# Large-format pellet 3D printer

**Who needs it and why**
- Pattern shops, furniture makers and prototype workshops want full-size plastic parts in one piece. Filament is too dear and too slow at this size.
- They need an enclosed printer that melts ordinary thermoplastic granules and that one operator can run.

**Printing**
- Parts up to 1,350 mm long, wide and high, and up to 150 kg
- At least 1 kg/h at 1 mm layers; 5 kg/h for coarse parts after a nozzle change
- Layers of 0.5 to 1.5 mm, the first included
- Part dimensions within 1 mm per metre, after shrinkage correction
- Granules up to 4 mm, some glass-filled; melt up to 400 °C
- Build surface at 100 °C within 45 minutes
- Damp granules dried on board, and topped up during a print
- Jobs of up to two days

**Handling**
- One person brings the part out, still on its build surface, onto a separate trolley. Define the trolley's interface.
- Front opening at least 2 m wide
- Part visible from the front, the rear and one side

**Safety**
- Opening a door to moving parts stops them. The job can then resume, even after a hot nozzle change.
- Nothing drops when power fails.
- Electrical equipment to IEC 60204-1

**Site**
- Floor space 3.2 x 2.5 m with doors shut; hall gate 2.9 m high
- At most 2,300 kg; rolled into place, then stands firm
- Supply: 380 V, three phases, neutral and earth, 25 A
- Workshop air: 6 bar, 8 mm hose
- Indoors

**Business**
- 30 machines a year
- Middle-priced: cost matters, but not ahead of reliability

# The design

**What should move**

The part is 1,350 mm each way. I add about 70 mm a side for brim and purge line and 15 mm for homing, and settle on 1,510 mm of travel per axis.

A bed that travels in Y needs at least its own 1,350 mm plus 1,350 mm of travel. That is 2.7 m before any frame: too long for the site's 2.5 m side. Along the 3.2 m side it leaves only 0.5 m for frame, skin and service equipment, and every stroke would shake a 150 kg part. A bed that sinks fits, but its drive carries bed and part. The bed comes to about 170 kg, so with a 150 kg part that is 3,100 N. Lifting the gantry instead takes 1,700 N, and that load doesn't grow with the part. The bed therefore stands still, and a frame carrying X and Y climbs.

Four 20 x 5 ball screws lift the frame. At the top, 1,773 mm of screw stands in compression. Counting only a 15 mm core with pinned ends, it buckles at about 1,600 N; an even share of the load is 425 N, and even half the frame on one screw would be 850 N. One motor per screw could let a single corner lag, so each side has one motor and a belt that links its front and rear screws. Two motors give 6,400 N rated. Ball screws run backwards: 1,700 N on a 5 mm lead returns about 1.2 N·m, so both motors have spring brakes. A torn motor belt would still free its side, so each rear screw also has a friction brake above its top bearing. It drags at 2 N·m, more than the whole frame returns, but only on the way down. The frame climbs as it prints, and lowering it takes at most 2 of each motor's rated 3 N·m.

X and Y run on profile rails with toothed belts. A 24-tooth pulley turns 3.5 N·m into about 180 N, against loads of 60 N in X and 100 N in Y. Y has a belt on each side, joined by a 15 mm cross shaft. If the far belt took all 100 N, the shaft's twist would let that side lag by 0.18 mm. Over the 1,956 mm between the belts that is 0.09 mm per metre, out of the 1 mm allowed.

The height follows. The nozzle's top position is 1,823 mm and the head is 681 mm tall, so it reaches 2,504 mm. The roof ribs start at 2,523 mm.

**From granule to bead**

A 20 kg store on the head would more than double its 14 kg. The granules stay in a dryer in a side bay, and a venturi on the workshop air blows them through a 20 mm hose to a small hopper whenever its level sensor asks. The dryer drum holds about 34 litres, roughly 20 kg.

The screw is 34 mm across and 357 mm long up to its thrust shoulder. Its feed channel is 6.5 mm deep, so a 4 mm granule drops in, and it narrows to 2.5 mm for metering. At 60 rpm that channel drags about 3.6 cm³/s before back pressure; 5 kg/h needs about 1.4.

At 100 bar the melt pushes the screw up with 9 kN (10 N/mm² on 908 mm²), which a thrust ball bearing takes: rated at about 34.5 kN, it lasts some 15,000 hours at 60 rpm. At 40 N·m the keyed 16 mm shank sees 93 MPa, and 162 MPa at the drive's 70 N·m peak, even if I count only a 13 mm core; its steel yields in shear at about 460 MPa. The barrel is thinnest at its thermocouple wells, where 2.4 mm remains. If the whole wall were that thin, its hoop stress would be 71 MPa. The steel yields at about 800 MPa cold, and even half of that when hot is over five times as much.

Screw, barrel and cap are nitriding steel, for the glass filling. A ceramic washer and a water-cooled aluminium throat keep the granules from softening early. The nozzle is copper for its conductivity. It will wear on glass, but it unscrews hot. A second one, with a 5 mm bore for coarse parts, waits in a tapped hole above the right bed clamp.

**A hot plate that stays flat and rolls out**

The bed is a 10 mm aluminium tooling plate, 1,600 x 1,630 mm, on a welded steel carrier. Between 20 and 120 °C its corner fixings move out by 2.5 mm while the carrier stays much cooler. Fixed screws would fight that, so the 24 slots point at the plate's middle and leave 4 mm each way. Three close slots locate it; sprung screws hold it down. Hollow jacks set its height from above.

The carrier has six rollers. At an assumed 2.5% rolling resistance, 320 kg needs about 80 N, which one person can push. The trolley must offer two level tracks 210 mm above the floor and 1,485 mm apart, adjustable upward because the levelling feet lift the machine off its castors, pads that meet the two dock stops under the front sill, brakes, an end stop, and a tongue that holds the bed's pawl down. If someone presses the pawl down without the trolley and lets go, it catches the bed again after 250 mm, with the front rollers still on the sill.

**Stopping without spoiling the job**

Cutting all power at an open door would cool the barrel and lose the position. A chamber door instead pauses the job, and 0.3 s later takes the torque off all five drives and sets the Z brakes. Heaters and encoders stay on. The stop button drops two contactors in series. A partition separates the service bay from the chamber, so its rear door only pauses the dryer's blower and the operator can pour in granules. The bay's front half is a locked electrical cabinet.

**Thirty a year**

This number doesn't pay for moulds or casting patterns.

- The base is sawn steel tube, welded, with the screw-bearing seats bored afterwards so that welding can't shift them.
- A fully welded cage would need long machined rail seats. Slotted 6063 profile takes the rails directly and needs only sawing, drilling, counterboring and tapping.
- The skin is 2 mm steel, laser-cut, folded and powder-coated. It needs reliefs where flanges meet and masked threads.
- Screw and barrel are turned, nitrided and finished to size. The carriage plate and throat are milled from 6061.
- The dryer's cones are spun from 1.5 mm stainless steel, its drum rolled and welded.

I buy guides, ball screws, friction brakes, belts, motors, reducer, energy chains, heaters, castors, hinges, glass and switchgear.

Assembly starts with the base, its castors, feet and Z motors, then the deck. The cage is raised and squared, with nuts already in its slots. Z drives, lifting frame, Y and X follow. The head is built on the bench and located by two dowels. Then come the X and Y chains, bed, service bay with the Z chain, skin and service doors, then the main wiring and the glazed doors, and last the belt guards underneath.

**Check against the brief**

The model below doesn't yet have the pawl's lock and the tongue that frees it. They hold up its release.

- Part size: met; 1,510 mm between buffers on each axis. A 1,350 mm part ends at 1,663 mm and rolls out under the raised nozzle at 1,823 mm.
- Part mass: designed for 200 kg; to be tested. Weak spot: at an uneven joint with the trolley, the middle two rollers can carry all 320 kg. Then 1,570 N on a 12.5 mm lever would bend an M8 stud at about 700 MPa, so the tracks must be set level and the studs are M12 of class 8.8, which yields at 640 MPa; their 9.85 mm core brings this down to about 210 MPa, or 240 MPa with a 200 kg part. Whether the rollers themselves bear that load must still be checked.
- 1 kg/h: a 2.5 x 1 mm bead at 150 mm/s is 1.35 kg/h at 1 g/cm³; melting and corners to be tested.
- 5 kg/h: to be tested. The 2 mm nozzle's 2.5 mm bead gives only 2 kg/h, even at 1.5 mm layers. The 5 mm nozzle lays a 6.2 x 1.5 mm bead, which at 150 mm/s is 5 kg/h at 1 g/cm³. That leaves nothing for corners and travel moves: a wider bead under the nozzle's 9 mm face, or a higher speed, must make up for them.
- Layers: met. A gap of 1.5 mm under the cold nozzle on its buffers would clear the sheet at full heat. But at 230 °C the nozzle grows only about 0.7 mm, which would leave a first layer of about 0.8 mm. The jacks therefore set the plate 1 mm higher, so that even the cold nozzle gets down to 0.5 mm. The buffers don't keep a hot nozzle off the sheet, so the control's lower Z limit follows the head's temperature.
- Dimensions within 1 mm per metre: to be tested.
- Granules and 400 °C: the feed channel suits 4 mm and the bands are rated for 450 °C; conveying and wear to be tested.
- Bed heating: the 400 V mats' 8.4 kW drops to 7.6 kW at 380 V, which takes the 70 kg plate alone to 100 °C in 11 minutes; losses to be tested.
- Drying and two-day jobs: to be tested. Topping up is met, but at 5 kg/h the drum lasts only four hours. A 150 kg part then takes 30 hours, night included: the buyer must say whether someone can refill it, or a larger store must feed the drum.
- Unloading: missed, and push force to be tested. The trolley interface is only partly defined: tracks and dock stops are fixed; the tongue's shape isn't yet, and it has to pass under the front apron, whose edge is 88 mm above the floor. Past the first catch without the trolley, a front-heavy part could tip the bed. The pawl must get a lock that only the docked trolley's tongue frees, and the two must be drawn together.
- Front opening: met, about 2.2 m.
- View: met; glazed doors at front, rear and left.
- Doors and resuming: provided for; to be tested.
- Power failure: the brakes hold Z; to be tested. With the motors' spring brakes alone, a torn motor belt would free that side. The friction brake on each rear screw can hold the frame's full 1.2 N·m, as the right side carries more than half; whichever belt tears, both screws of its side stay held. These brakes need no current: fans, relays, screen, controls and the spring brakes already take about 4.4 of the 24 V supply's 5 A, and two more electric brakes could draw 1 A. Belt and brake checks belong in the service plan.
- IEC 60204-1: to be tested.
- Floor space and gate: met; 2,900 x 2,260 mm over the handles, 2,553 mm over the roof screws.
- Mass: 2,000 kg estimated, to be weighed. On uneven ground two castors can take about 1,000 kg each; they are rated at 1,200 kg. Six levelling feet take over on site.
- Supply: met by calculation; the mats' 9 and 12 A make 18 A in the phase they share, and with the single-phase loads the busiest phase carries about 22 A of the 25 A.
- Air: 6 bar and an 8 mm hose fit; flow to be tested.
- Cost: not costed; parts and labour must be priced for 30 machines a year before release.

design.py (build123d, millimetres) builds the pieces and their assembly, and ends with product, the parts list, where each made piece names the folder of its shop programs. Its other words: bodies: what moves as one, the first standing still; joins: how the copies of a body hold; joints: a tree, each at 0 in the pose drawn; stops: copies that meet at the end of a range; loops: pins that close a linkage; couples: gears, screws, belts and cables; order: each copy with the way it comes from, and how far; show: about six seconds of the product at work; carries: the load of its use; yearly: how many are made in a year; spec: the ratings, loads, sizes and flows of such a product; drives: what moves each axis; tools: tool points with their payload; harnesses: wires and cables with their ends, holds and runs, cut to length. Part 1 of 9:

FILE: design.py
"""Large-format pellet 3D printer, 1500 x 1500 x 1500. Origin: the floor under the front left corner."""
import math
from collections import defaultdict, namedtuple
from contextlib import contextmanager
from functools import partial
from itertools import pairwise

from build123d import *


# ---------------------------------------------------------------- sizes
# Housing
WIDTH, DEPTH, HEIGHT = 2800, 2160, 2550
SHEET, SEAM = 2, 2  # SEAM: from a joint's middle to the panel's edge
SKIRT_Z, DOOR_Z, COVER_Z, FASCIA_Z = 100, 180, 2250, 2480
DOOR_MID, DOOR_H, DOOR_DEEP = (DOOR_Z + COVER_Z) / 2, 2064, 25
JAMB, LEAF = 68, 744
SIDE_LEAF = DEPTH / 2 - JAMB
SPLIT_X, COLUMN_X = JAMB + 2 * LEAF, JAMB + 3 * LEAF
COLUMN_W, COLUMN_MID = WIDTH - JAMB - COLUMN_X - 2 * SEAM, (WIDTH - JAMB + COLUMN_X) / 2
COLUMN_SCREWS, COLUMN_TAB, COLUMN_FOOT = (-182, 182), 190, 14
STILE, DOOR_RAIL, PANE_T = 72, 66, 6
PANE_LAP = (30, 20)  # for glazing tape on stiles and rails
BEAD_L, BEAD_LIP, BEAD_LAP = 400, 14, 10  # a bead under and over each pane, locked behind a lip of the leaf
HINGE_ROWS = [223 * k for k in range(-4, 5)]
HINGE_W, HINGE_H, HINGE_AXIS, HINGE_HOLE, HINGE_PITCH = 64, 80, 7, 18, 24
HANDLE_EDGE, HANDLE_L, HANDLE_OUT, HANDLE_HOLES = 32, 354, 50, (-165, 165)
SPARE_HOLE_EDGE = 42  # the single leaf has handle holes in its hinge stile too
STIFFENER_BAR, STIFFENER_Y, STIFFENER_DEEP = (40, 15), 952, 16
EDGE_BAR = (20, 5, 1856)
CATCH_EDGE, CATCH_W = 110, 56
CORNER_SWING, COLUMN_SWING, FOLD_SWING = 190, {"front": 165, "rear": 180}, 180
FAN_SPOTS = [(u, v) for u in (307, 702) for v in (-862, 862)]
FAN_PITCH = 105
COVER_H, COVER_MID = FASCIA_Z - COVER_Z - 2 * SEAM, (FASCIA_Z + COVER_Z) / 2
PULL_EDGE, PULL_Z, PULL_CUT = 150, 2325, (84, 34)
MAGNET_EDGE, MAGNET_T, MAGNET_H, COVER_SCREW = 14, 5, 60, -20  # light magnets hold a cover until a screw from inside locks each end
CORNER_SCREWS = (-815, 815)
HOOD_FOOT_Z = 2232
RIB_TUBE, ROOF_RIBS = (40, 25, 2), (SPLIT_X / 2, SPLIT_X, (SPLIT_X + WIDTH) / 2)
FASCIA_H, FASCIA_LIP, ROOF_INSET = HEIGHT - SHEET - FASCIA_Z, 26, 4
SKIRTS = {"Left skirt": (0, 122, [106]), "Middle skirt": (430, 1950, [600, 1780]), "Right skirt": (2245, WIDTH, [2272, 2520]),
          "Rear skirt": (0, WIDTH / 2, [200, 1200]), "Side skirt": (29, DEPTH - 29, [300, DEPTH / 2, DEPTH - 300])}
# Control column: places on the front as (x, z)
NAME_PLATE, STOP_BUTTON, SCREEN = (2517, 2100), (2657, 1932), (2520, 1714)
POWER_BUTTON, USB_SOCKET, CARD_SOCKET = (2647, 1574), (2581, 1574), (2540, 1574)
CONTROLLERS = [(x, z) for z in (1494, 1367, 1240) for x in (2580, 2650)]
USB_SCREWS, LEGEND = [(-14, 0), (14, 0)], (46, 22, 0.8)
LEGENDS = [(x + u, z + v) for (x, z), (u, v) in ((CARD_SOCKET, (-30, 0)), (USB_SOCKET, (0, 19)), (POWER_BUTTON, (41, 0)), *[(c, (0, -61)) for c in CONTROLLERS])]
SCREEN_BOX, SCREEN_CUT, SCREEN_GLASS, CONTROLLER_CUT, USB_CUT, CARD_CUT = (316, 204, 24), (260, 178), (222, 130), (45, 92), (18, 12), (8, 28)
SCREEN_BACK, CONTROLLER_BACK, BUTTON_BACK = (36, (5, 0)), (72, (0, 8)), (45, (0, 4))  # depth behind the panel, and from one terminal to the next

# Cage of slotted profile
SKIN, POST, GRID = 32, 60, 15  # SKIN: from the outside to the cage; GRID: from a profile's middle to its slots
EDGE = SKIN + POST / 2
BAY_X = 2430
POST_XS, POST_YS = (EDGE, BAY_X, WIDTH - EDGE), (EDGE, DEPTH - EDGE)
INNER = SKIN + POST
DECK_Z, DECK_T, TOP_Z = 210, 5, 2200
Z_POST_YS, Z_POST_W = (480, 1680), 120
SILL_BOLTS = (104, 1180, 2385, 2696)
DOCK_XS = (210, 2176)
SLOTS = {"B8": (8.2, 2.2, 9, 16.5), "B10": (10.2, 6, 13, 20)}  # mouth, lip, floor, width under the lips
CORES, CORE_TAP, HEAD_SEATS = {"B8": (6.8, 8), "B10": (10, 12)}, 28, {6: 11, 8: 14, 12: 19}  # CORES: bore and thread
BRACKET, BRACKET_T, BRACKET_HOLES = 58, 6, (22, 44)

# Welded base
TUBE_W, TUBE_H, TUBE_WALL, BEAM_WALL = 60, 80, 5, 8
BASE_Z = DECK_Z - DECK_T - TUBE_H
RUNNER_X = 330
RUNNER_XS = (EDGE, RUNNER_X, EDGE + BAY_X - RUNNER_X, BAY_X, WIDTH - EDGE)
CROSS_YS = (450, 870, 1290, 1710)
PAD_T, PAD_END, PAD_DEEP = 15, 440, 138
CASTOR_AT, FOOT_AT, BAY_FOOT_X, FOOT_Z = (190, 170), (400, 190), 2660, 62
WHEEL_D, WHEEL_W, WHEEL_TRAIL, WHEEL_AXLE, CASTOR_STEM = 92, 60, 30, 20, 20
BELT_GUARD_H, BELT_GUARD_XS, BELT_GUARD_Y = 40, (112, 280), 221  # a pan under each side's Z belts, screwed to the castor pads
APRON_XS, APRON_W, APRON_Z = (250, 2070), 400, 88
DECK_SCREW_YS = (700, 1460)
DRIVE_PLATE_T, BEARING_PLATE_Z, Z_MOTOR_Z = 10, 188, 178

# Guides: width, height, screw, counterbore, its depth, block top, block width, block length, holes across and along
GUIDES = {15: (15, 15, 4, 7.5, 5.3, 28, 34, 62, 26, 26), 20: (20, 17.5, 5, 9.5, 8.5, 30, 44, 78, 32, 36)}
RAIL_PITCH, RAIL_END, BUFFER_L = 60, 20, 15
X_RANGE, Y_RANGE, Z_RANGE = (-470, 1040), (-95, 1415), (-397, 1113)  # the bed is levelled 0.5 under the cold nozzle with Z on its buffers; at 450 C the head grows 1.4, so the control's lower limit follows its temperature
X_RAIL, Y_RAIL, Z_RAIL = 1660, 1720, 1840
X_BLOCKS, Y_BLOCKS, Z_BLOCKS = (-44, 44), (-66, 66), (-126, 126)
HOME_SLOT, HOME_RUN, HOME_EYE = 13, 15, 34  # each target slides past its switch's face, and trips it HOME_RUN before the buffer
HOME_X, HOME_Y, HOME_Z_Y = 335 + HOME_RUN, 250 + HOME_RUN, 409  # each side of Z has its own switch, at the top
# Belts HTD 5M, 15 wide, on 24 teeth
TEETH, BELT_PITCH, BELT_W, BELT_T, PULLEY_W, IDLER_W = 24, 5, 15, 2.2, 19, 20
PULLEY_D = TEETH * BELT_PITCH / math.pi - 1.14
MOTOR_KEY, Z_KEY_L, Y_KEY_L = (10, 35), 36, 16
NEMA_SQUARE, NEMA_HOLES, NEMA_SPIGOT, NEMA_FLANGE = 86, 69.6, 73, 10  # NEMA 34
STEPPER_L, BRAKED_L, OUTLET_R, OUTLET_END = 105, 150, 43, 12

# Z axis
LEAD, SCREW_X, SCREW_OFF, Z_RAIL_OFF = 5, INNER + 28, 20, -45
Z_SCREW_YS = [y + SCREW_OFF for y in Z_POST_YS]
SHOULDER_Z, Z_BELT_ZS = 205, (152.5, 130.5)
Z_MOTOR_AT = (235, 250)
TENSIONER_D, TENSIONER_ALONG, TENSIONER_IN, TENSIONER_SLOT = 32, (80, 45), (22, 20), 18  # on the motor belt and on the link belt; IN: how far it presses the run in
HATCH, HATCH_LAP, HATCH_SCREWS = (-27, 150, -85, 170), 22, [(161, -60), (0, 181)]  # the deck's opening at each ball screw, from its axis
FK_BORE, FK_HOLES, BF_HOLES = 40.1, 50 / math.sqrt(2), (-27, 27)  # FK 15, BF 15
NUT_HOLES = [(23.5 * math.sin(math.radians(a)), 23.5 * math.cos(math.radians(a))) for a in (45, 135, 225, 315, 0, 180)]  # ball nut 20
Z_PLATE_T, Z_SHELF_T, Z_BLOCK_MID, Z_ARM, Z_FRONT, Z_BACK = 10, 15, 22, 210, -100, -34
SHELF_SCREWS = (-45, -15)

# Lifting frame and Y axis
LIFT_Z, LIFT_W, LIFT_H = 880, 45, 90
LIFT_TOP = LIFT_Z + LIFT_H
LIFT_XS, LIFT_FRONT, LIFT_BACK = (172, 2128, 2320), 88, 2035
LIFT_SLOTS = (LIFT_W / 2, LIFT_H - LIFT_W / 2)
Y_BELT_Z, Y_IDLER_Y, Y_SHAFT_Y = 1031, 135, LIFT_BACK - LIFT_W / 2
CHEEK_T, CHEEK_HOLES, CORNER_PLATE_T, CORNER_SLOT = 15, (8, 23), 10, 48
Y_SHAFT_ENDS, Y_BEARING_XS, Y_MOTOR_X = (158, 2176), (200, 1116, 2100), 2215
FOOT_HOLES, BLOCK_ANGLE, SHAFT_D, BEARING_D, BEARING_W, BEARING_LIP = (20, 50), (90, 70, 14), 15, 32, 9, 28  # bearing 6002
BEARING_SEAT, SHAFT_FIT = BEARING_D - 0.02, SHAFT_D - 0.05  # the outer rings are pressed in lightly; the inner ones slide along the shaft and are bonded
BEARING_FLOAT = 1.5  # only the bearing at the motor lies on its lip; the others shift as the warm frame outgrows the shaft
SADDLE_T, SADDLE_HOLES, Y_CLAMP_HOLES = 10, (148, 178), (-15, 15)
Y_CLAMP_AT, Y_CLAMP_L, Y_CLAMP_H, DRAW_Z, TAKE_UP = 17.5, 25, 15, 10, 5
TOOTH_W, TOOTH_H = 3, 2.1

# X axis
BEAM_Y, BEAM_Z, BEAM_ENDS = 440, 1070, (215, 2005)
BEAM_FACE, BEAM_TOP, X_RAIL_OFF = BEAM_Y - POST / 2, BEAM_Z + Z_POST_W / 2, 45
X_IDLER_X, X_MOTOR_X, X_PLATE_T, IDLER_PLATE_T = 240, 2050, 6, 8
X_BELT_Y = BEAM_FACE - IDLER_PLATE_T - IDLER_W / 2
X_MOTOR_SCREWS, X_IDLER_SCREW = (-90, -60), 36
CARRIAGE_T, CARRIAGE_BACK = 10, BEAM_FACE - GUIDES[15][5]
X_CLAMP_L, X_CLAMP_T, X_CLAMP_HOLES, TOW_HOLES = 60, 18, [(-18, -11), (18, -11)], [(-50, 95), (50, 95)]
HEAD_TIES = [(64, 70), (64, -24)]
END_COVER_XS, END_COVER_Y, END_COVER_HOLES = (200, 324), 293, (240, 270)

# Energy chains
CHAIN_H, CHAIN_W, CHAIN_ROOM, CHAIN_R, CHAIN_END = 64, 80, 64, 100, 60  # CHAIN_END: from an end's mouth to its pin
CHAIN_OUT = CHAIN_R + CHAIN_H / 2
LINKS = {"Short chain link": (15, 75, 45), "Long chain link": (12, 91, 55)}  # how many make a chain, their pitch, and how far each turns
CROSSBAR_W, CROSSBAR_T, LINK_PIN_D, LINK_PLAY = 30, 6, 16, 0.1
DOG_D, DOG_H, DOG_OUT, SIDE_PAD = 8, 2, 20, 7
X_CHAIN, Y_CHAIN, Z_CHAIN = (300, 640), (785, 125), (275, 635)  # straight runs to the moving and to the fixed end
X_BEND, Y_BEND, Z_BEND = (570, 520, 1149), (2224, 1120, 1015), (BAY_X + (POST - CHAIN_W) / 2 - SIDE_PAD, 1250, 665)
CHAIN_SCREWS, SIDE_SCREWS = (15, 40), (-18, 18)  # in an end's floor from its mouth, and in its side from the middle
X_TRAY, X_TRAY_SCREWS, Y_TRAY, Y_TRAY_SCREWS = (300, 1990), (400, 1145, 1890), (980, 1900), (1200, 1800)
X_TRAY_TIES, CHAIN_TIE = (1880, 1560), 15  # CHAIN_TIE: from a moving end to its cable tie
TONGUE, TONGUE_TIE = 18, 40  # from a fixed end's middle to the tongue under the cables, and from its mouth to the tie
Y_TOW_HOLES, Z_TOW_HOLES = (1950, 1980), (-60, -30)

# Head: heights from the nozzle's tip
HEAD_AT = (875, 335, 710)
SCREW_D, SCREW_L, SCREW_TIP, FLIGHT_LEAD, FLIGHT_W, FEED_ROOT, METER_ROOT = 34, 357, 36, 34, 4, 21, 29  # flights
SCREW_PLAY, SCREW_NOSE, SCREW_ZONES, FLIGHTS = 0.16, 15, (95, 220), 9  # SCREW_ZONES: where metering and compression end
JOURNAL_D, TANG_D, TANG_L, KEY_L = 25, 16, 28, 25
NOZZLE_BORE, NOZZLE_LAND, NOZZLE_FLATS, MELT_D, CAP_H, SEAT_H, CAP_FLATS = 2, 5, 20, 8, 16, 28, 46
WIDE_BORE, WIDE_FACE, NOZZLE_REST = 5, 9, 107  # the nozzle for coarse parts; REST: how high over the deck it waits on the right clamp's stand
NOZZLE_THREAD, CAP_THREAD, HOPPER_THREAD, FINE, RELIEF = 16, 42, 45, 1.5, 3  # FINE: their pitch
BARREL_D, BARREL_H, FLANGE_W, FLANGE_T = 50, (32, 305), 66, 10
BARREL_L, SOCKET_L, BREAK_D, BREAK_UNDER = BARREL_H[1] - BARREL_H[0], 16, 42, (28, 16)
THROAT_BORE, THRUST_D, THRUST_T, NECK_D, NECK_BORE, MOUNT_W, MOUNT_T, SPIGOT_D, SPIGOT_DEEP = 34.5, 52, 18, 60, 32, 62, 14, 50, 4
REGISTER_D, REGISTER_FIT, RING_SEAT, FOOT_SPIGOT, FOOT_SEAT, COVER_TAP = 58, 57.96, 2, 3, 3.5, 6  # one register centres barrel, thermal washer, throat and thrust housing
PORT_D, PORT_CORE, PORT_DEEP = 9.73, 8.8, 9  # G1/8 port
THROAT_H, HEAD_W, HEAD_BOLTS = (310, 380), 70, 50
THROAT_BACK = CARRIAGE_BACK - CARRIAGE_T - HEAD_AT[1]
MOUNT_HOLES = [(x, h) for x in (-27, 27) for h in (337, 359)]
MOUNT_SEAT, CHUTE_HOLES, DOWELS, DOWEL_D, DOWEL_L, DOWEL_IN = 6.5, [(-27, 348), (27, 348)], [(0, 320), (0, 370)], 6, 18, 10
DOWEL_FITS = (DOWEL_D - 0.02, DOWEL_D + 0.02)  # tight in the throat, sliding in the carriage plate
WATER_AT = (26, 348)
THRUST_H, COUPLING_H, REDUCER_H, SERVO_H, SERVO_L = SCREW_TIP + SCREW_L, 412, 476, 571, 110
COUPLING_D, COUPLING_L, COUPLING_GRUBS = 30, 60, (14, 42)
SERVO_HOLES = 70 / math.sqrt(2)  # servo 60, planetary square 60
HEATER_HS, HEATER_L, PROBE_OVER, BAND_LEAD, LAGGING_L = (20, 108, 196), 60, 36, 16, 240  # the lowest band heats the cap too; each probe passes through its own band
HOPPER_Y, HOPPER_HS, FEED_D, FEED_SLOPE, FEED_H = -67, (374, 388, 458, 492, 550), 28, 40, 378
HOPPER_W, SIGHT_D, SIGHT_BORE, SIGHT_SEAT, SENSOR_H, FEED_REACH = 60, 50, 44, 3, 11, 78
TIE_HOLES, TIE_TAP, CHUTE_GRIP, CHUTE_SEAT_D = [(24, -24), (-24, 24)], 9, 19, 11
VENT_HS, VENT_D, SCREEN_L = (17, 39), 16, 48
HOSE_END, HOSE_WAY, ADAPTER_L = (156, 102, 518), (-3, 5, 2), 22
TUBE_D, TUBE_BORE, HOSE_BORE = 25, 20, 25  # the pellet line, and the head's hose: 25 m/s of air in the one are 16 in the other, and 11 lift a pellet of 4
DUCT_X, DUCT_TOP, DUCT_HOLES, DUCT_FAN_HOLES = 100, 72, [(-23, 42), (23, 42)], [(-20, -20), (20, 20)]
DUCT_FAN_X, DUCT_FAN_Z, DUCT_FAN_W, DUCT_FAN_H, DUCT_FOOT, DUCT_SEAT_D = 70, 59, 50, 10, 8, 7.5
DUCT_WELL, DUCT_FLOOR, JET_X, JET_W, JET_L, JET_DEEP = 40, 34, 51, 16, 36, 38
DUCT_BACK, BED_PROBE_AT, BED_PROBE_T, BED_PROBE_L, BED_PROBE_HOLES = 28, (51, 4), 12, 44, [(66, 26), (76, 26)]  # behind the right duct

# Bed
BED_AT, BED_W, BED_D, BED_T, BED_Z = (1180, 1010), 1600, 1630, 10, 311
CARRIER_W, CARRIER_D, CARRIER_Z, CARRIER_TUBE = 1590, 1620, 253, (40, 70, 5)
BED_ROWS, BED_COLUMNS = (-790, -263, 263, 790), (-740, -444, -148, 148, 444, 740)
BED_POINTS = [(x, y) for y in BED_ROWS for x in BED_COLUMNS]
BED_LOCATORS = [(BED_COLUMNS[0], BED_ROWS[1]), (BED_COLUMNS[-1], BED_ROWS[1]), (BED_COLUMNS[2], BED_ROWS[-1])]  # three close slots place the plate
JACK_D, JACK_PITCH, JACK_SPIGOT, BED_SCREW_L = 10, 1, 9, 90
BUILD_SHEET_T, BED_EYES = 1.5, (1570, 1050)  # BED_EYES: threads M8 for eye bolts
EARTH_AT, EARTH_POST, EARTH_TAP, WIRE_HOLE = (410, 660), 56, 5.5, 30  # the plate's earth, and the hole for the plug's wires
BED_GROWTH, BED_SLOT_W, LOCATOR_W, BED_SEAT_W, BED_SEAT = 3, JACK_SPIGOT + 2, JACK_SPIGOT + 0.2, 21, 6  # from 20 to 120 C the corner slots move out by 2.5
SPACER_H = BED_Z - BED_T - CARRIER_Z - CARRIER_TUBE[1] / 2
ROLLER_D, ROLLER_YS = 62, (-680, 0, 680)
BED_HANDLE_XS, BED_HANDLE_HOLES, BED_HANDLE_T = (-300, 300), (-50, 50), 4
GUIDE_PLAY, GUIDE_L = (7, 1.5), 1400  # a side, at the front and at the rear: the guides are a funnel, welded with the carrier between them as the gauge
GUIDE_W, GUIDE_T, BED_STOP_W, BED_STOP_XS = 30, 3, 30, (-600, 600)
LUG_XS, LUG_T = (359, 1984), 8
PAWL_AT, PAWL_T, PAWL_BORE, PAWL_LUG_T, PAWL_BARB, PAWL_TAIL, PAWL_OPEN = (1999, 265, 228), 8, 10.1, 10, (-92, -76), 105, 22
PAWL_HUB, BARB_H, STOP_LUG, STOP_LUG_Z, OUT_STOPS = 12, 26, (36, 36), 261, (250, 750)  # OUT_STOPS: how far the bed rolls until the pawl catches each stop lug
HOOK_HS, HOOK_ANGLE, STOP_LUG_LEAN = (6, 12), 25, 30  # the barb's notch begins and is deepest so high over the axle; the stop lugs lean back, and their lower edges enter it
CLAMP_Y, CLAMPS = 195, {"left": (236, 305, -33), "right": (2124, 262, 180)}  # x, z and the bar's direction
CLAMP_HOLES, CLAMP_REACH, CLAMP_FEET, STAND_FOOT = (36, 38), 112, (-28, 28), 28
STAND_T, MOTOR_COVER_T = 10, 6  # each takes a clamp's 1 kN at the end of its bar
BAR_PIN, HEEL_PIN, KNEE_PIN, LINK_PIN = (18, 30), (10, 48), (-1, 34), (-18, 14)
CLAMP_OPEN = 160

# Service bay; places on the partition as (y, z)
PARTITION_X, PARTITION_TOP = BAY_X + POST / 2, 2540
SEAL_W, POST_SEAL_T, ROOF_SEAL_T, STRIP_GAP, CABLE_GAP = 20, 4, 11, 2.8, 10  # foam round the partition; the gaps at the posts and over the top beams
PARTITION_SLOTS, PARTITION_ROWS = (EDGE + GRID, Z_POST_YS[0] + GRID), (400, 2050)
# The divider makes the bay's front half a locked electrical cabinet, and ties both halves of the partition to deck and beam
DIVIDER_Y, DIVIDER_W, DIVIDER_FLANGE, JOINT_Y, BAFFLE_W = 1070, 310, 50, 1095, 70
DIVIDER_YS, DIVIDER_ROWS, DIVIDER_FEET = (JOINT_Y - 11, JOINT_Y + 11), (400, 1000, 1650, TOP_Z + GRID), [(x, DIVIDER_Y + 14) for x in (2530, 2690)]
PASS_OUT, PASSES = 36, {"rear": (275, 30), "chain": (1780, 44), "dryer": (1930, 30), "top rear": (2300, 30)}  # the cables' grommets: height and hole
LOCK_AT, LOCK_L, LOCK_THROW, KEEPER_T, SWITCH_SHAFT = (2735, DOOR_MID), 28, 10, 4, 112
DRYER_Y, DRYER_OUT, DRYER_Z, DRYER_D, DRYER_CONE, DRYER_DRUM, DRYER_T = Z_POST_YS[1], 150, 800, 270, 190, 600, 1.5
OUTLET_D, PIPE_D = 40, 40
DRYER_BOLTS, DRYER_FLANGE_T, BLOWER_HOLES, FILL_AT, JACKET_T = 70, 6, (-42, 42), (58, -80), 12
FILL_D, EXHAUST_AT, EXHAUST_D, EXHAUST_STUB, EXHAUST_CUFF, EXHAUST_HOLES = 60, (-72, -66), 60, 50, 30, [(0, -46), (0, 46)]
DRYER_LID_Z = DRYER_FLANGE_T + DRYER_CONE + DRYER_DRUM
EXHAUST_X, EXHAUST_Y = PARTITION_X + SHEET + DRYER_OUT + EXHAUST_AT[0], DRYER_Y + EXHAUST_AT[1]
GATE_T, GATE_TRAVEL, BLADE_Z, FEEDER_HOLES = 20, 46, (-11, -9), [(-21, -36), (21, 36)]
CLEAN_OUT, CLEAN_ANGLE = (30, 190), 70  # the drum's window: its heights, and how far it goes round
DRYER_SLOTS, DRYER_SHELF_ROWS, DRYER_LUG = (-3 * GRID, 3 * GRID), (-150, -50), 26  # shelf and lid are screwed through the partition to the Z post
COOLER_AT, COOLER_HOLES = (2600, 1750), (-165, 165)
AIR_UNIT_AT, AIR_UNIT_HOLES, AIR_UNIT_FOOT = (1220, 480), (-70, 70), 6
BLOWER_LEAD, ENABLE_LEAD, VALVE_LEAD = (0, -72, 100), (0, -72, 122), (45, 60, 30)  # where their cables leave them
AIR_INLET, AIR_HOLE = (2620, 1277, 166), 14  # x through the deck, y and z through runner and skirt

# Mounting plate: mains in the upper row, drives in the middle, control below
PANEL_AT, PANEL_W, PANEL_H, PANEL_OUT = (610, 1150), 860, 940, 22
PANEL_HOLES = [(u * (PANEL_W / 2 + 14), v) for u in (-1, 1) for v in (-370, 370)]
MAINS_ROW, DRIVE_ROW, CONTROL_ROW, DRIVE_HOLES = 300, 0, -300, (-82, 82)
DUCT_ROWS, DUCT_W, DUCT_H, DUCT_L, DUCT_MID, RISER_W, ENTRY = (435, 165, -165, -435), 60, 80, 770, -40, 80, 30  # ENTRY: from the plate to the terminals
DUCT_SLOT, DUCT_PITCH, RISER_H = 15, 20, 100
RISER_U, RISER_L = DUCT_MID + (DUCT_L + RISER_W) / 2, 2 * DUCT_ROWS[0] + DUCT_W
DIN_ROWS, DIN_L, DIN_HOLES, MODULE = (MAINS_ROW, CONTROL_ROW), 760, (-365, 365), 18

# Motion board: each socket's middle, its edge (1 is the upper one) and its nets
BOARD_W, BOARD_H, BOARD_T, BOARD_OUT, SOCKET_ROW, SOCKET_PITCH = 160, 100, 1.6, 22, 40, 3.81
AXES = ("X", "Y", "ZL", "ZR", "E")
SOCKETS = {f"J{k + 1}": (30 * k - 60, 1, ["0V", *(f"{signal}_{axis}" for signal in ("STEP", "DIR", "ENABLE", "ALARM"))]) for k, axis in enumerate(AXES)}
SOCKETS |= {"J6": (-66, -1, ["+24V", "0V"]), "J7": (-44, -1, ["0V", "SCREEN_A", "SCREEN_B"]), "J8": (-22, -1, ["0V", "LOGIC_A", "LOGIC_B"]), "J13": (66, -1, ["+24V_FUSED", "FAN", "BED"])}
SOCKETS |= {f"J{k + 9}": (17 * k - 3, -1, ["+24V_FUSED", "0V", f"HOME_{axis}"]) for k, axis in enumerate(AXES[:4])}

# The units on the plate by their tags: piece, row, place along it, and the nets on the upper and the lower terminals, in groups
HEATERS = ("MAT1", "MAT2", "DRYER", "ZONE1", "ZONE2", "ZONE3")
PHASES, COILS, ENCODER = "L1_IN L2_IN L3_IN", "A+_{0} A-_{0} B+_{0} B-_{0}", "5V_{0} 0V_{0} EA+_{0} EA-_{0} EB+_{0} EB-_{0}"
STEPS, SERVO_POWER, MATS, STOP_LOOPS = "0V STEP_{0} DIR_{0} ENABLE_{0} ALARM_{0}", "U V W PE", "MAT1 MAT1_BACK MAT2 MAT2_BACK PE", "STOP11 STOP12 STOP21 STOP22"
BANDS, HEAD_SIGNALS = "ZONE1 N PE ZONE2 N PE ZONE3 N PE", "+24V 0V LEVEL +24V_FUSED FAN BED"
LIMITS, DOOR_NETS, LAST_DOOR = " ".join(f"TC+_LIMIT{k} TC-_LIMIT{k}" for k in (1, 2, 3)), "DOOR{0}A DOOR{1}A DOOR{0}B DOOR{1}B", 7
BRAKE_CONTACTS, TORQUE_OFF = {"ZL": "BRAKE0 BRAKE1", "ZR": "BRAKE1 BRAKE"}, "STO1 STO2"
MAINS_STRIP = f"{BANDS}, CONTROL_L N PE, COOLER_L N PE, DRYER_L DRYER N PE, {MATS}, PE PE"
CONTROL_STRIP = f"+24V 0V +24V_FUSED FAN BED, {HEAD_SIGNALS}, HOT7 HOT8 VALVE 0V, BRAKE 0V BRAKE 0V, +24V 0V +24V 0V, +24V 0V LAMP 0V"
UNITS = {
    "K1": ("Contactor", MAINS_ROW, -395, "L1_MID L2_MID L3_MID CHECK0 CHECK1", "L1 L2 L3 COIL1 0V"),
    "K3": ("Contactor", MAINS_ROW, -345, "L1_MID L2_MID L3_MID CHECK1 CHECK2", "L1_ON L2_ON L3_ON COIL2 0V"),
    "F1": ("Breaker bank", MAINS_ROW, -208, "MAT1_L MAT1_BACK MAT2_L, MAT2_BACK DRYER_L ZONE1_L, ZONE2_L SERVO_L MOTOR_L, ZONE3_L COOLER_L CONTROL_L", "L1_ON L2_ON L3_ON, - - - - - - -, L1 L3"),
    **{f"V{k + 1}": ("Heater relay", MAINS_ROW, 30 * k - 82, f"{heater}_L", f"{heater} HEAT+_{heater} HEAT-_{heater}") for k, heater in enumerate(HEATERS)},
    "X1": ("Mains terminals", MAINS_ROW, 166, MAINS_STRIP, MAINS_STRIP),
    "Q1": ("Isolator", MAINS_ROW, 278, PHASES, "L1 L2 L3"),
    "X0": ("Supply terminals", MAINS_ROW, 318, "N PE", "N, PE"),
    "G1": ("Motor supply", DRIVE_ROW, -290, "MOTOR_L N PE, +48V PGND +48V PGND, +48V PGND +48V PGND", "-"),
    **{f"T{k + 1}": ("Stepper drive", DRIVE_ROW, 90 * k - 90, f"+48V PGND, {COILS}, {BRAKE_CONTACTS.get(axis, '- -')}".format(axis), f"{STEPS}, {ENCODER}, {TORQUE_OFF}".format(axis))
       for k, axis in enumerate(AXES[:4])},
    "T5": ("Servo drive", DRIVE_ROW, 280, f"SERVO_L N PE, {SERVO_POWER}", f"{STEPS}, {ENCODER}, {TORQUE_OFF}".format("E")),
    "G2": ("Control supply", CONTROL_ROW, -385, "+24V 0V", "CONTROL_L N PE"),
    "K2": ("Safety relay", CONTROL_ROW, -300, f"+24V 0V COIL1 0V COIL2 0V, READY BRAKE0 CHECK0 CHECK2 HOT0 HOT9, SHUT {TORQUE_OFF}", f"{STOP_LOOPS} START1 START2, {DOOR_NETS.format(0, LAST_DOOR)}"),
    "A1": ("Logic controller", CONTROL_ROW, -180, "+24V 0V READY SHUT, HOT8 HOT9 LEVEL VALVE LAMP", "0V LOGIC_A LOGIC_B, HEAT_A HEAT_B"),
    "B1": ("Heat limiter", CONTROL_ROW, 104, "+24V 0V HOT6 HOT7", LIMITS),
    "X2": ("Control terminals", CONTROL_ROW, 214, CONTROL_STRIP, CONTROL_STRIP),
}
UNIT_SIZES = {"Isolator": (54, 82, 75), "Contactor": (45, 86, 100), "Breaker bank": (216, 82, 75), "Heater relay": (22.5, 100, 110), "Mains terminals": (161, 56, 55),
              "Motor supply": (240, 144, 65), "Stepper drive": (53, 144, 98), "Servo drive": (60, 144, 150), "Control supply": (63, 125, 115),
              "Safety relay": (90, 100, 115), "Logic controller": (120, 90, 75), "Control terminals": (167, 56, 55), "Supply terminals": (20.4, 56, 55), "Heat limiter": (45, 100, 115)}
BOARD_U = -10

# Ways for the wiring; on the partition as (y, z, the bundle's slope from +y), on the deck as (x, y)
RISER_Y, LOW_RUN_Z, TOP_RUN_Z, COLUMN_RUN_Y, BRANCH_RISE, HOSE_RUN_Y = PANEL_AT[0] + RISER_U, 250, 2300, 125, 70, 1150
PARTITION_TIES = {
    "chain": [(Z_BEND[1] + CHAIN_R, 1600, -90)],
    "hoses": [(HOSE_RUN_Y, z, -90) for z in (1500, 1220, 960)] + [(1380, 520, -90)],
    "down": [(RISER_Y, z, -90) for z in (560, 460)],
    "rear": [(y, LOW_RUN_Z, 0) for y in (1200, 1360, 1570)],
    "up": [(RISER_Y, z, 90) for z in (1850, 2150)],
    "dryer": [(y, 1930, 0) for y in (1200, 1450)],
    "top front": [(y, TOP_RUN_Z, 180) for y in (850, 500, 160)],
    "top rear": [(y, TOP_RUN_Z, 0) for y in (1200, 1600, 2000)],
    "column": [(y, 1750, 180) for y in (840, 580, 260)],
    "controllers": [(COLUMN_RUN_Y, z, -90) for z in (CONTROLLERS[0][1], CONTROLLERS[-1][1] + BRANCH_RISE)],
    "stop": [(COLUMN_RUN_Y, STOP_BUTTON[1] - BRANCH_RISE, 90)],
}
BRIDGE_W, TIE_SLOT, MOUNT_H = 12, (8, 5), 6
POST_TIE_Z, DOOR_TIE, DOOR_STUD = 2080, (130, 500), (470, 380)  # on a service door from its hinges and its middle
CHAIN_WINDOW, FEED_WINDOW, TRIM = (Z_BEND[1] + CHAIN_R, 1440, 56, 190), (1855, LOW_RUN_Z, 100, 24), 2  # y, z, width, height
WINDOW_R, WINDOW_GUARD, WINDOW_GUARD_Z, WINDOW_GUARD_HOLES = 11, (64, 240, 50), 1455, [(-44, 0), (44, 0)]
MAINS_AT, MAINS_D, GLAND_D, GROMMET_D, STUD_SEAT = (PARTITION_X + SHEET + PANEL_OUT + 2 * ENTRY, RISER_Y + 15), 14.8, 25, 30, 6
MAINS_TIE_YS, UNDER_Z, RUNNER_HOLE = (1290, 1550), 166, 40
DECK_GROMMETS = [(2530, CROSS_YS[1]), (EDGE + BAY_X - 260, 385), (260, 385), AIR_INLET[:2]]
DOCK_X, DOCK_Z, DOCK_W, DOCK_L, DOCK_HOLES, DOCK_TIE_XS = BED_AT[0] + BED_HANDLE_XS[1], CARRIER_Z - 12, 80, 30, (-52, 52), (2300, 1950, 1640)
DOCK_Y, FEED_RUN_Y, MAT_LEAD_YS = BED_AT[1] + CARRIER_D / 2, 1950, (470, 535)
SOCKET_Y, CONTACTS, CONTACT_D, CONTACT_REACH = DOCK_Y + DOCK_L + 0.5, range(-28, 29, 7), 2.5, 24

# Materials and finishes
STEEL, PANEL_STEEL, STAINLESS, NITRIDING = "mild steel S235", "steel DC01", "stainless steel 304", "nitriding steel 31CrMoV9"
PROFILE, ALUMINIUM = "aluminium 6063-T6", "aluminium 6061-T6"
BLACK, DARK, PLASTIC, BRIGHT, ANODISED, ZINC = "#15181c paint", "#3a3f42 paint", "black plastic", "aluminium", "#15181c anodised aluminium", "zinc steel"
PITCHES = {3: 0.5, 4: 0.7, 5: 0.8, 6: 1, 8: 1.25, PORT_D: 0.907, 12: 1.75, 16: 2, 20: 2.5}
CLEAR = {3: 3.4, 4: 4.5, 5: 5.5, 6: 6.6, 8: 9, 12: 13.5}
KEYS = {12: (4, 2.5, 1.8), 14: (5, 3, 2.3), 15: (5, 3, 2.3), 16: (5, 3, 2.3)}  # DIN 6885 by shaft: width and height, depth in the shaft and in the hub
KEY_PLAY = 0.06  # in the hub, a sliding fit D10
PILOT, CLINCH_D = 3.8, 6.4  # holes in sheet for a tapping screw 4.8 and a clinch nut M5
SCREW_LENGTHS = (8, 10, 12, 14, 16, 18, 20, 22, 25, 28, 30, 35, 40)

# ---------------------------------------------------------------- features
X, Y, Z = Vector(1, 0, 0), Vector(0, 1, 0), Vector(0, 0, 1)
ADD, CUT = Mode.ADD, Mode.SUBTRACT
BOTH = (-1, 1)


def grid(across, along=None, x=0, y=0):
    """The four corners of a hole pattern."""
    return [(x + i * across / 2, y + j * (along or across) / 2) for i in BOTH for j in BOTH]


def outline(points):
    """A face through (x, y) or (x, y, corner radius)."""
    corners = []
    for before, here, after in zip([points[-1], *points], points, [*points[1:], points[0]]):
        p, r = Vector(*here[:2]), here[2] if len(here) > 2 else 0
        a, b = (Vector(*before[:2]) - p).normalized(), (Vector(*after[:2]) - p).normalized()
        half = math.acos(max(-1, min(1, a.dot(b)))) / 2
        corners.append([p + a * (r / math.tan(half)), p + (a + b).normalized() * (r / math.sin(half) - r), p + b * (r / math.tan(half))] if r else [p])
    edges = []
    for here, after in zip(corners, [*corners[1:], corners[0]]):
        if len(here) > 1:
            edges.append(Edge.make_three_point_arc(*here))
        if (after[0] - here[-1]).length > 1e-6:
            edges.append(Edge.make_line(here[-1], after[0]))
    return Face(Wire(edges))


def box_outline(x0, x1, y0, y1, r=0):
    return [(x0, y0, r), (x1, y0, r), (x1, y1, r), (x0, y1, r)]


def oblong(w, h, r=0, x=0, y=0):
    return box_outline(x - w / 2, x + w / 2, y - h / 2, y + h / 2, r)


def hexagon(flats):
    return [(flats / math.sqrt(3) * math.cos(k * math.pi / 3), flats / math.sqrt(3) * math.sin(k * math.pi / 3)) for k in range(6)]


def folded(line, t=SHEET):
    """The section of a sheet folded square along this middle line; the inside radius is one thickness."""
    points = [Vector(*p) for p in line]
    ways = [(b - a).normalized() for a, b in zip(points, points[1:])]
    sides = {-1: [], 1: []}
    for p, a, b in zip(points, [ways[0], *ways], [*ways, ways[-1]]):
        turn = round(a.cross(b).Z)
        for side in BOTH:
            q = p + Z.cross(a + b if turn else a) * (side * t / 2)
            sides[side].append((q.X, q.Y, 0 if not turn else t if turn == side else 2 * t))
    return sides[-1] + sides[1][::-1]


def prism(points, start, end, plane=Plane.XY, mode=ADD):
    """Extrudes an outline from start to end along the plane's normal."""
    extrude(plane.offset(start) * outline(points), end - start, dir=plane.z_dir, mode=mode)


def block(x0, x1, y0, y1, z0, z1, mode=ADD):
    with Locations(((x0 + x1) / 2, (y0 + y1) / 2, (z0 + z1) / 2)):
        Box(abs(x1 - x0), abs(y1 - y0), abs(z1 - z0), mode=mode)


def boss(d, start, end, spots=((0, 0),), plane=Plane.XY, mode=ADD):
    """Cylinders at the spots of a plane, from start to end along its normal."""
    with Locations(*[plane.location * Pos(u, v, (start + end) / 2) for u, v in spots]):
        Cylinder(d / 2, abs(end - start), mode=mode)


def holes(d, start, end, spots=((0, 0),), plane=Plane.XY):
    boss(d, start, end, spots, plane, CUT)


def core_size(d):
    """The drill for a tapped hole."""
    return round(d - PITCHES[d] + 0.01, 1)


def blind_taps(d, start, end, spots=((0, 0),), plane=Plane.XY):
    """Threads from start to end, drilled three pitches deeper."""
    holes(d, start, end, spots, plane)
    holes(core_size(d), end, end + math.copysign(3 * PITCHES[d], end - start), spots, plane)


def turned(points, mode=ADD):
    """Revolves (diameter, z) about z."""
    revolve(Plane.XZ * outline([(p[0] / 2, *p[1:]) for p in points]), Axis.Z, mode=mode)


def plate(points, t, *drillings):
    """A flat plate about z = 0 with through holes, each set as (diameter, spots)."""
    prism(points, -t / 2, t / 2)
    for d, spots in drillings:
        holes(d, -t, t, spots)


def slits(count, pitch, size, middle, across=False):
    """A row of cuts of this size along x, or across it."""
    with Locations(middle), GridLocations(pitch, pitch, *((1, count) if across else (count, 1))):
        Box(*size, mode=CUT)


def key_way(d, start, end, angle=0):
    """In a hub for a shaft of d, at this angle from +x."""
    w, _, deep = KEYS[d]
    prism(box_outline(0, d / 2 + deep, -(w + KEY_PLAY) / 2, (w + KEY_PLAY) / 2), start, end, Plane.XY.rotated((0, 0, angle)), CUT)


def shaft_key(d, start, end, mode=ADD):
    """A round-ended key on the +x side of a shaft of d, or its seat."""
    w, deep, _ = KEYS[d]
    prism(box_outline(-w / 2, w / 2, start, end, w / 2), d / 2 - deep, d / 2 - deep + w, Plane.YZ, mode)


def tie_bridges(spots, t, plane=Plane.XY):
    """Two slots for a cable tie at each (x, y, the bundle's angle)."""
    with Locations(*[plane.location * Pos(x, y) * Rot(0, 0, angle) * Pos(0, s * (BRIDGE_W + TIE_SLOT[1]) / 2) for x, y, angle in spots for s in BOTH]):
        Box(*TIE_SLOT, 2 * t, mode=CUT)


def tray(x0, x1, y0, y1, t=SHEET, **flanges):
    """A panel with its face on z = 0 and flanges folded to -z. Each of left, right, bottom, top is a depth,
    or (depth, lip, spans): a lip turned inward (outward if negative) over those spans of the edge."""
    bend = {side: 2 * t * (side in flanges) for side in ("left", "right", "bottom", "top")}
    flat_x, flat_y = (x0 + bend["left"], x1 - bend["right"]), (y0 + bend["bottom"], y1 - bend["top"])
    block(*flat_x, *flat_y, -t, 0)
    for side, flange in flanges.items():
        depth, lip, spans = flange if isinstance(flange, tuple) else (flange, 0, [])
        edge, inward = {"left": (x0, 1), "right": (x1, -1), "bottom": (y0, 1), "top": (y1, -1)}[side]
        plane, sign, flat, ends = (Plane.XZ, -1, flat_y, ("bottom", "top")) if side in ("left", "right") else (Plane.YZ, 1, flat_x, ("left", "right"))
        wall = edge + inward * t / 2
        root = [(edge + inward * 3 * t, -t / 2), (wall, -t / 2)]
        relief = [t / 2 * (end in flanges) for end in ends]
        prism(folded([*root, (wall, 2 * t * bool(lip) - depth)], t), sign * (flat[0] + relief[0]), sign * (flat[1] - relief[1]), plane)
        for a, b in spans:
            prism(folded([*root, (wall, t / 2 - depth), (edge + inward * lip, t / 2 - depth)], t), sign * a, sign * b, plane)


def box_tube(w, h, wall, length):
    """Along x, about its middle."""
    prism(oblong(w, h, 1.5 * wall), -length / 2, length / 2, Plane.YZ)
    prism(oblong(w - 2 * wall, h - 2 * wall, wall / 2), -length / 2, length / 2, Plane.YZ, CUT)


def profile_cells(size, slot):
    cell = 2 * GRID if slot == "B8" else LIFT_W
    return [cell * (k + 0.5) - size / 2 for k in range(round(size / cell))]


def profile_section(w, h, slot):
    """A slotted profile (slot B8 or B10): its outline, its hollows and the middles of its cores."""
    mouth, lip, floor, wide = SLOTS[slot]
    half = [(mouth / 2, 0), (mouth / 2, lip), (wide / 2, lip), (wide / 2, floor - (wide - mouth) / 2), (mouth / 2, floor)]
    groove = [(-u, d) for u, d in half] + half[::-1]
    rim = []
    for (c, s), long, out in (((1, 0), w, h), ((0, 1), h, w), ((-1, 0), w, h), ((0, -1), h, w)):
        side = [(-long / 2, -out / 2, 2)] + [(mid + u, d - out / 2, 0) for mid in profile_cells(long, slot) for u, d in groove]
        rim += [(c * u - s * v, s * u + c * v, r) for u, v, r in side]
    hollows = []
    if slot == "B10":
        hollows = [oblong(w - 6, 19)]
    elif w == POST:
        arm, reach = 4, w / 2 - 3
        side = [(arm, 3 - h / 2)] + [(u, mid + GRID + v) for mid in profile_cells(h, slot)[:-1] for u, v in ((arm, -arm), (reach, -arm), (reach, arm), (arm, arm))] + [(arm, h / 2 - 3)]
        hollows = [side + [(-u, v) for u, v in side[::-1]]]
    return rim, hollows, [(u, v) for u in profile_cells(w, slot) for v in profile_cells(h, slot)]


def profile_bar(w, h, slot, length, tapped=False):
    """Along x, about its middle; tapped: threads in the cores at both ends."""
    rim, hollows, cores = profile_section(w, h, slot)
    prism(rim, -length / 2, length / 2, Plane.YZ)
    for hollow in hollows:
        prism(hollow, -length / 2, length / 2, Plane.YZ, CUT)
    holes(CORES[slot][0], -length / 2, length / 2, cores, Plane.YZ)
    for end in BOTH * tapped:
        holes(CORES[slot][1], end * length / 2, end * (length / 2 - CORE_TAP), cores, Plane.YZ)


def seated_holes(d, size, slot, spots, sides, plane=Plane.XY):
    """Bolt holes across a profile, counterbored on these sides so that the heads bear on the slot's floor, not on its lips."""
    holes(CLEAR[d], -size, size, spots, plane)
    for s in sides:
        holes(HEAD_SEATS[d], s * (size / 2 - SLOTS[slot][2]), s * size, spots, plane)


def panel_body(cut, deep):
    """The part of a snap-in unit behind the sheet, with a barb on two sides."""
    w, h = cut
    block(0.2 - w / 2, w / 2 - 0.2, 0.2 - h / 2, h / 2 - 0.2, -deep, 0)
    for s in BOTH:
        prism([(s * (h / 2 - 1), -SHEET), (s * (h / 2 + 0.5), -SHEET), (s * (h / 2 - 1), -SHEET - 8)], -w / 4, w / 4, Plane.YZ)


def back_terminals(count, deep, row):
    """The terminals' mouths in the back of a panel unit."""
    holes(0.7 * max(row), -deep, 8 - deep, [[u * (k - (count - 1) / 2) for u in row] for k in range(count)])


def ring_terminal(seat):
    """Stud M6, washer and nut over the seat of an earth wire's ring."""
    boss(6, seat, seat + 10)
    boss(11, seat + 1, seat + 2)
    prism(hexagon(10), seat + 2, seat + 7)


# ---------------------------------------------------------------- list of pieces
PIECES, MAKERS = {}, {}


def listed(entry):
    def register(maker):
        name = maker.__name__.removeprefix("make_").replace("_", " ").capitalize()
        PIECES[name], MAKERS[name] = entry if "bought" in entry else {"folder": name.lower().replace(" ", "_"), **entry}, maker
        return maker
    return register


def made(material, finish=BLACK, **more):
    return listed({"material": material, "finish": finish, **more})


def bought(name, material, finish, grams=None, **more):
    return listed({"bought": name, "material": material, "finish": finish, **({"grams": grams} if grams else {}), **more})


def threads(d, start, end, spots=((0, 0),), plane=Plane.XY, male=False, pitch=None):
    return [{"male": male, "d": d, "pitch": pitch or PITCHES[d], "from": list(plane.from_local_coords((u, v, start))), "to": list(plane.from_local_coords((u, v, end)))} for u, v in spots]


# ---------------------------------------------------------------- fasteners
STANDARDS = {"Cap screw": "ISO4762", "Button screw": "ISO7380", "Countersunk screw": "ISO10642", "Set screw": "ISO4026"}
CAP, BUTTON, SUNK, GRUB = STANDARDS


def make_screw(kind, d, length):
    tip = [(0, -length), (d - 1.2, -length), (d, 0.6 - length)]
    with BuildPart() as p:
        if kind == CAP:
            head, top, key = {3: (5.5, 3, 2.5), 4: (7, 4, 3), 5: (8.5, 5, 4), 6: (10, 6, 5), 8: (13, 8, 6), 12: (18, 12, 10)}[d]
            turned([*tip, (d, 0), (head, 0), (head, top), (0, top)])
        elif kind == BUTTON:
            head, top, key = {3: (5.7, 1.65, 2), 4: (7.6, 2.2, 2.5), 5: (9.5, 2.75, 3), 6: (10.5, 3.3, 4)}[d]
            turned([*tip, (d, 0), (head, 0), (0.9 * head, 0.4 * top), (0.5 * head, top), (0, top)])
        elif kind == SUNK:
            top, key = 0, 4
            turned([*tip, (d, -0.62 * d), (2.24 * d, 0), (0, 0)])
        else:
            top, key = 0, d / 2
            turned([*tip, (d, 0), (0, 0)])
        prism(hexagon(key), top - 0.4 * d, top, mode=CUT)
    return p.part


def make_screw_row(kind, d, length, spots):
    screw = make_screw(kind, d, length)
    with BuildPart() as p:  # a row or pattern of like screws is listed as one item
        with Locations(*spots):
            add(screw)
    return p.part

def parallel_key(d, length):
    with BuildPart() as p:
        shaft_key(d, -length / 2, length / 2)
    return p.part


def bought_key(d, length):
    return bought(f"parallel key {KEYS[d][0]} x {KEYS[d][0]} x {length}", "steel C45", "steel")


@listed({"bought": "TAPPING 4.8x13"})
def make_tapping_screw():
    with BuildPart() as p:
        turned([(0, -13), (1, -13), (4.8, -9.2), (4.8, 0), (9.1, 0), (9.1, 2.3), (6.1, 4), (0, 4)])
        for size in ((5, 1), (1, 5)):
            prism(oblong(*size), 1.8, 4, mode=CUT)
    return p.part


@listed({"bought": "CLINCH M5"})
def make_clinch_nut():
    with BuildPart() as p:
        turned([(5, -0.9), (CLINCH_D, -0.9), (CLINCH_D, 0), (8.7, 0), (8.7, 2), (5, 2)])
    return p.part


def make_slot_nut(slot, d, spots, over=9):
    """For slot B8 or B10, along x; z = 0 is the profile's face."""
    mouth, lip, floor, wide = SLOTS[slot]
    half = [(mouth / 2 - 0.2, -0.6), (mouth / 2 - 0.2, -lip), (wide / 2 - 1, -lip), (wide / 2 - 1, -lip - 2), (mouth / 2, 1 - floor)]
    with BuildPart() as p:
        prism(half + [(-u, v) for u, v in half[::-1]], min(spots) - over, max(spots) + over, Plane.YZ)
        holes(d, -floor, 0, [(u, 0) for u in spots])
    return p.part


def shoulder_screw(shoulder, thread):
    with BuildPart() as p:
        turned([(0, -thread), (8, -thread), (8, 0), (9.96, 0), (9.96, shoulder), (16, shoulder), (16, shoulder + 7), (0, shoulder + 7)])
        prism(hexagon(5), shoulder + 3, shoulder + 7, mode=CUT)
    return p.part


@bought(f"shoulder screw 10 x {IDLER_W}, M8 shortened to {IDLER_PLATE_T - 0.5}", STEEL, ZINC, threads=threads(8, 0, 0.5 - IDLER_PLATE_T, male=True))
def make_short_axle():
    return shoulder_screw(IDLER_W, IDLER_PLATE_T - 0.5)


@bought(f"shoulder screw 10 x {IDLER_W + CHEEK_T}, M8 x 13", STEEL, ZINC, threads=threads(8, 0, -13, male=True))
def make_long_axle():
    return shoulder_screw(IDLER_W + CHEEK_T, 13)


@bought("corner bracket 60 x 60 for slot 8", "aluminium A380", BRIGHT)
def make_corner_bracket():
    with BuildPart() as p:
        prism([(0, 0), (BRACKET, 0), (BRACKET, BRACKET_T), (BRACKET_T, BRACKET), (0, BRACKET)], -BRACKET / 2, BRACKET / 2)
        block(BRACKET_T, BRACKET, BRACKET_T, BRACKET, 4 - BRACKET / 2, BRACKET / 2 - 4, CUT)
        prism([(10, 10), (44, 10), (10, 44)], -BRACKET, BRACKET, mode=CUT)
        for plane in (Plane.XZ, Plane.YZ):
            holes(CLEAR[6], -BRACKET_T, BRACKET_T, [(u, s * GRID) for u in BRACKET_HOLES for s in BOTH], plane)
    return p.part


# ---------------------------------------------------------------- base
RUNNER_L = DEPTH - 2 * (INNER + TUBE_W)
SILL_Z = DECK_Z - POST / 2
TUBE_Z = BASE_Z + TUBE_H / 2


def sided(x, side):
    """x on the chamber's left (side 1), or its mirror image on the right (side -1)."""
    return x if side > 0 else EDGE + BAY_X - x


@made(STEEL)
def make_base_beam():
    with BuildPart() as p:
        box_tube(TUBE_W, TUBE_H, BEAM_WALL, WIDTH - 2 * SKIN)
        holes(8, 0, TUBE_W, sorted({(s * (x - WIDTH / 2), SILL_Z - GRID - TUBE_Z) for x in SILL_BOLTS for s in BOTH}), Plane.XZ)  # one pattern for front and rear
    return p.part


@made(STEEL)
def make_base_runner():
    with BuildPart() as p:
        box_tube(TUBE_W, TUBE_H, TUBE_WALL, RUNNER_L)
        holes(6, 0, TUBE_H, [(y - DEPTH / 2, 0) for y in DECK_SCREW_YS])
        holes(5, 0, TUBE_W, [(y - DEPTH / 2, SILL_Z + GRID - TUBE_Z - 2) for y in SKIRTS["Side skirt"][2]], Plane.XZ)
        holes(RUNNER_HOLE, -TUBE_W, TUBE_W, [(y - DEPTH / 2, UNDER_Z - TUBE_Z) for y in CROSS_YS[1:3]], Plane.XZ)  # for the Z motors' cables and the air hose
    return p.part


@made(STEEL)
def make_base_cross_tube():
    with BuildPart() as p:
        box_tube(TUBE_W, TUBE_H, TUBE_WALL, RUNNER_XS[2] - RUNNER_X - TUBE_W)
    return p.part


@made(STEEL)
def make_castor_pad():
    with BuildPart() as p:
        plate(box_outline(0, PAD_END - SKIN, 0, PAD_DEEP, 5), PAD_T, *[(d, [(x - SKIN, y - INNER)]) for d, (x, y) in ((CASTOR_STEM, CASTOR_AT), (16, FOOT_AT))],
              (6, [(x - SKIN, BELT_GUARD_Y - INNER) for x in BELT_GUARD_XS]))
    return p.part


@made(STEEL)
def make_foot_pad():
    with BuildPart() as p:
        plate(box_outline(0, PAD_DEEP, 0, PAD_DEEP, 5), PAD_T, (16, [(WIDTH - SKIN - BAY_FOOT_X, FOOT_AT[1] - INNER)]))
    return p.part


@made(PANEL_STEEL)
def make_dock_apron():
    with BuildPart() as p:  # it closes the gap between two skirts
        plate(box_outline(-APRON_W / 2, APRON_W / 2, 0, DECK_Z - POST - SEAM - APRON_Z, 2), SHEET)
    return p.part


Z_BELT_WAYS, TENSIONER_OFF = ((Vector(Z_MOTOR_AT) - Vector(SCREW_X, Z_SCREW_YS[0])).normalized(), -Y), (PULLEY_D + TENSIONER_D) / 2 + BELT_T
TENSIONER_SPOTS = [tuple(way * along + Z.cross(way) * (TENSIONER_OFF - pressed))[:2] for way, along, pressed in zip(Z_BELT_WAYS, TENSIONER_ALONG, TENSIONER_IN)]


@made(STEEL)
def make_z_bearing_plate():
    left, right = INNER - SCREW_X, RUNNER_X - TUBE_W / 2 - SCREW_X
    with BuildPart() as p:  # FK 15 mount
        plate([(left, -90), (80, -90), (110, -60), (right, -60), (right, 60), (left, 60)], DRIVE_PLATE_T, (FK_BORE, [(0, 0)]), (5, grid(FK_HOLES)))
        for middle, way in zip(TENSIONER_SPOTS, Z_BELT_WAYS):  # a belt's roller slides across it
            prism(oblong(CLEAR[8], CLEAR[8] + TENSIONER_SLOT, CLEAR[8] / 2), -DRIVE_PLATE_T, DRIVE_PLATE_T, Plane(middle, way, Z), CUT)
    return p.part


@made(STEEL)
def make_z_motor_plate():
    with BuildPart() as p:  # NEMA 34 mount
        plate(box_outline(INNER - Z_MOTOR_AT[0], RUNNER_X - TUBE_W / 2 - Z_MOTOR_AT[0], -55, 55), DRIVE_PLATE_T, (NEMA_SPIGOT + 0.2, [(0, 0)]), (6, grid(NEMA_HOLES)))
    return p.part


BELT_GUARD_HOLES = grid(BELT_GUARD_XS[1] - BELT_GUARD_XS[0], DEPTH - 2 * BELT_GUARD_Y)
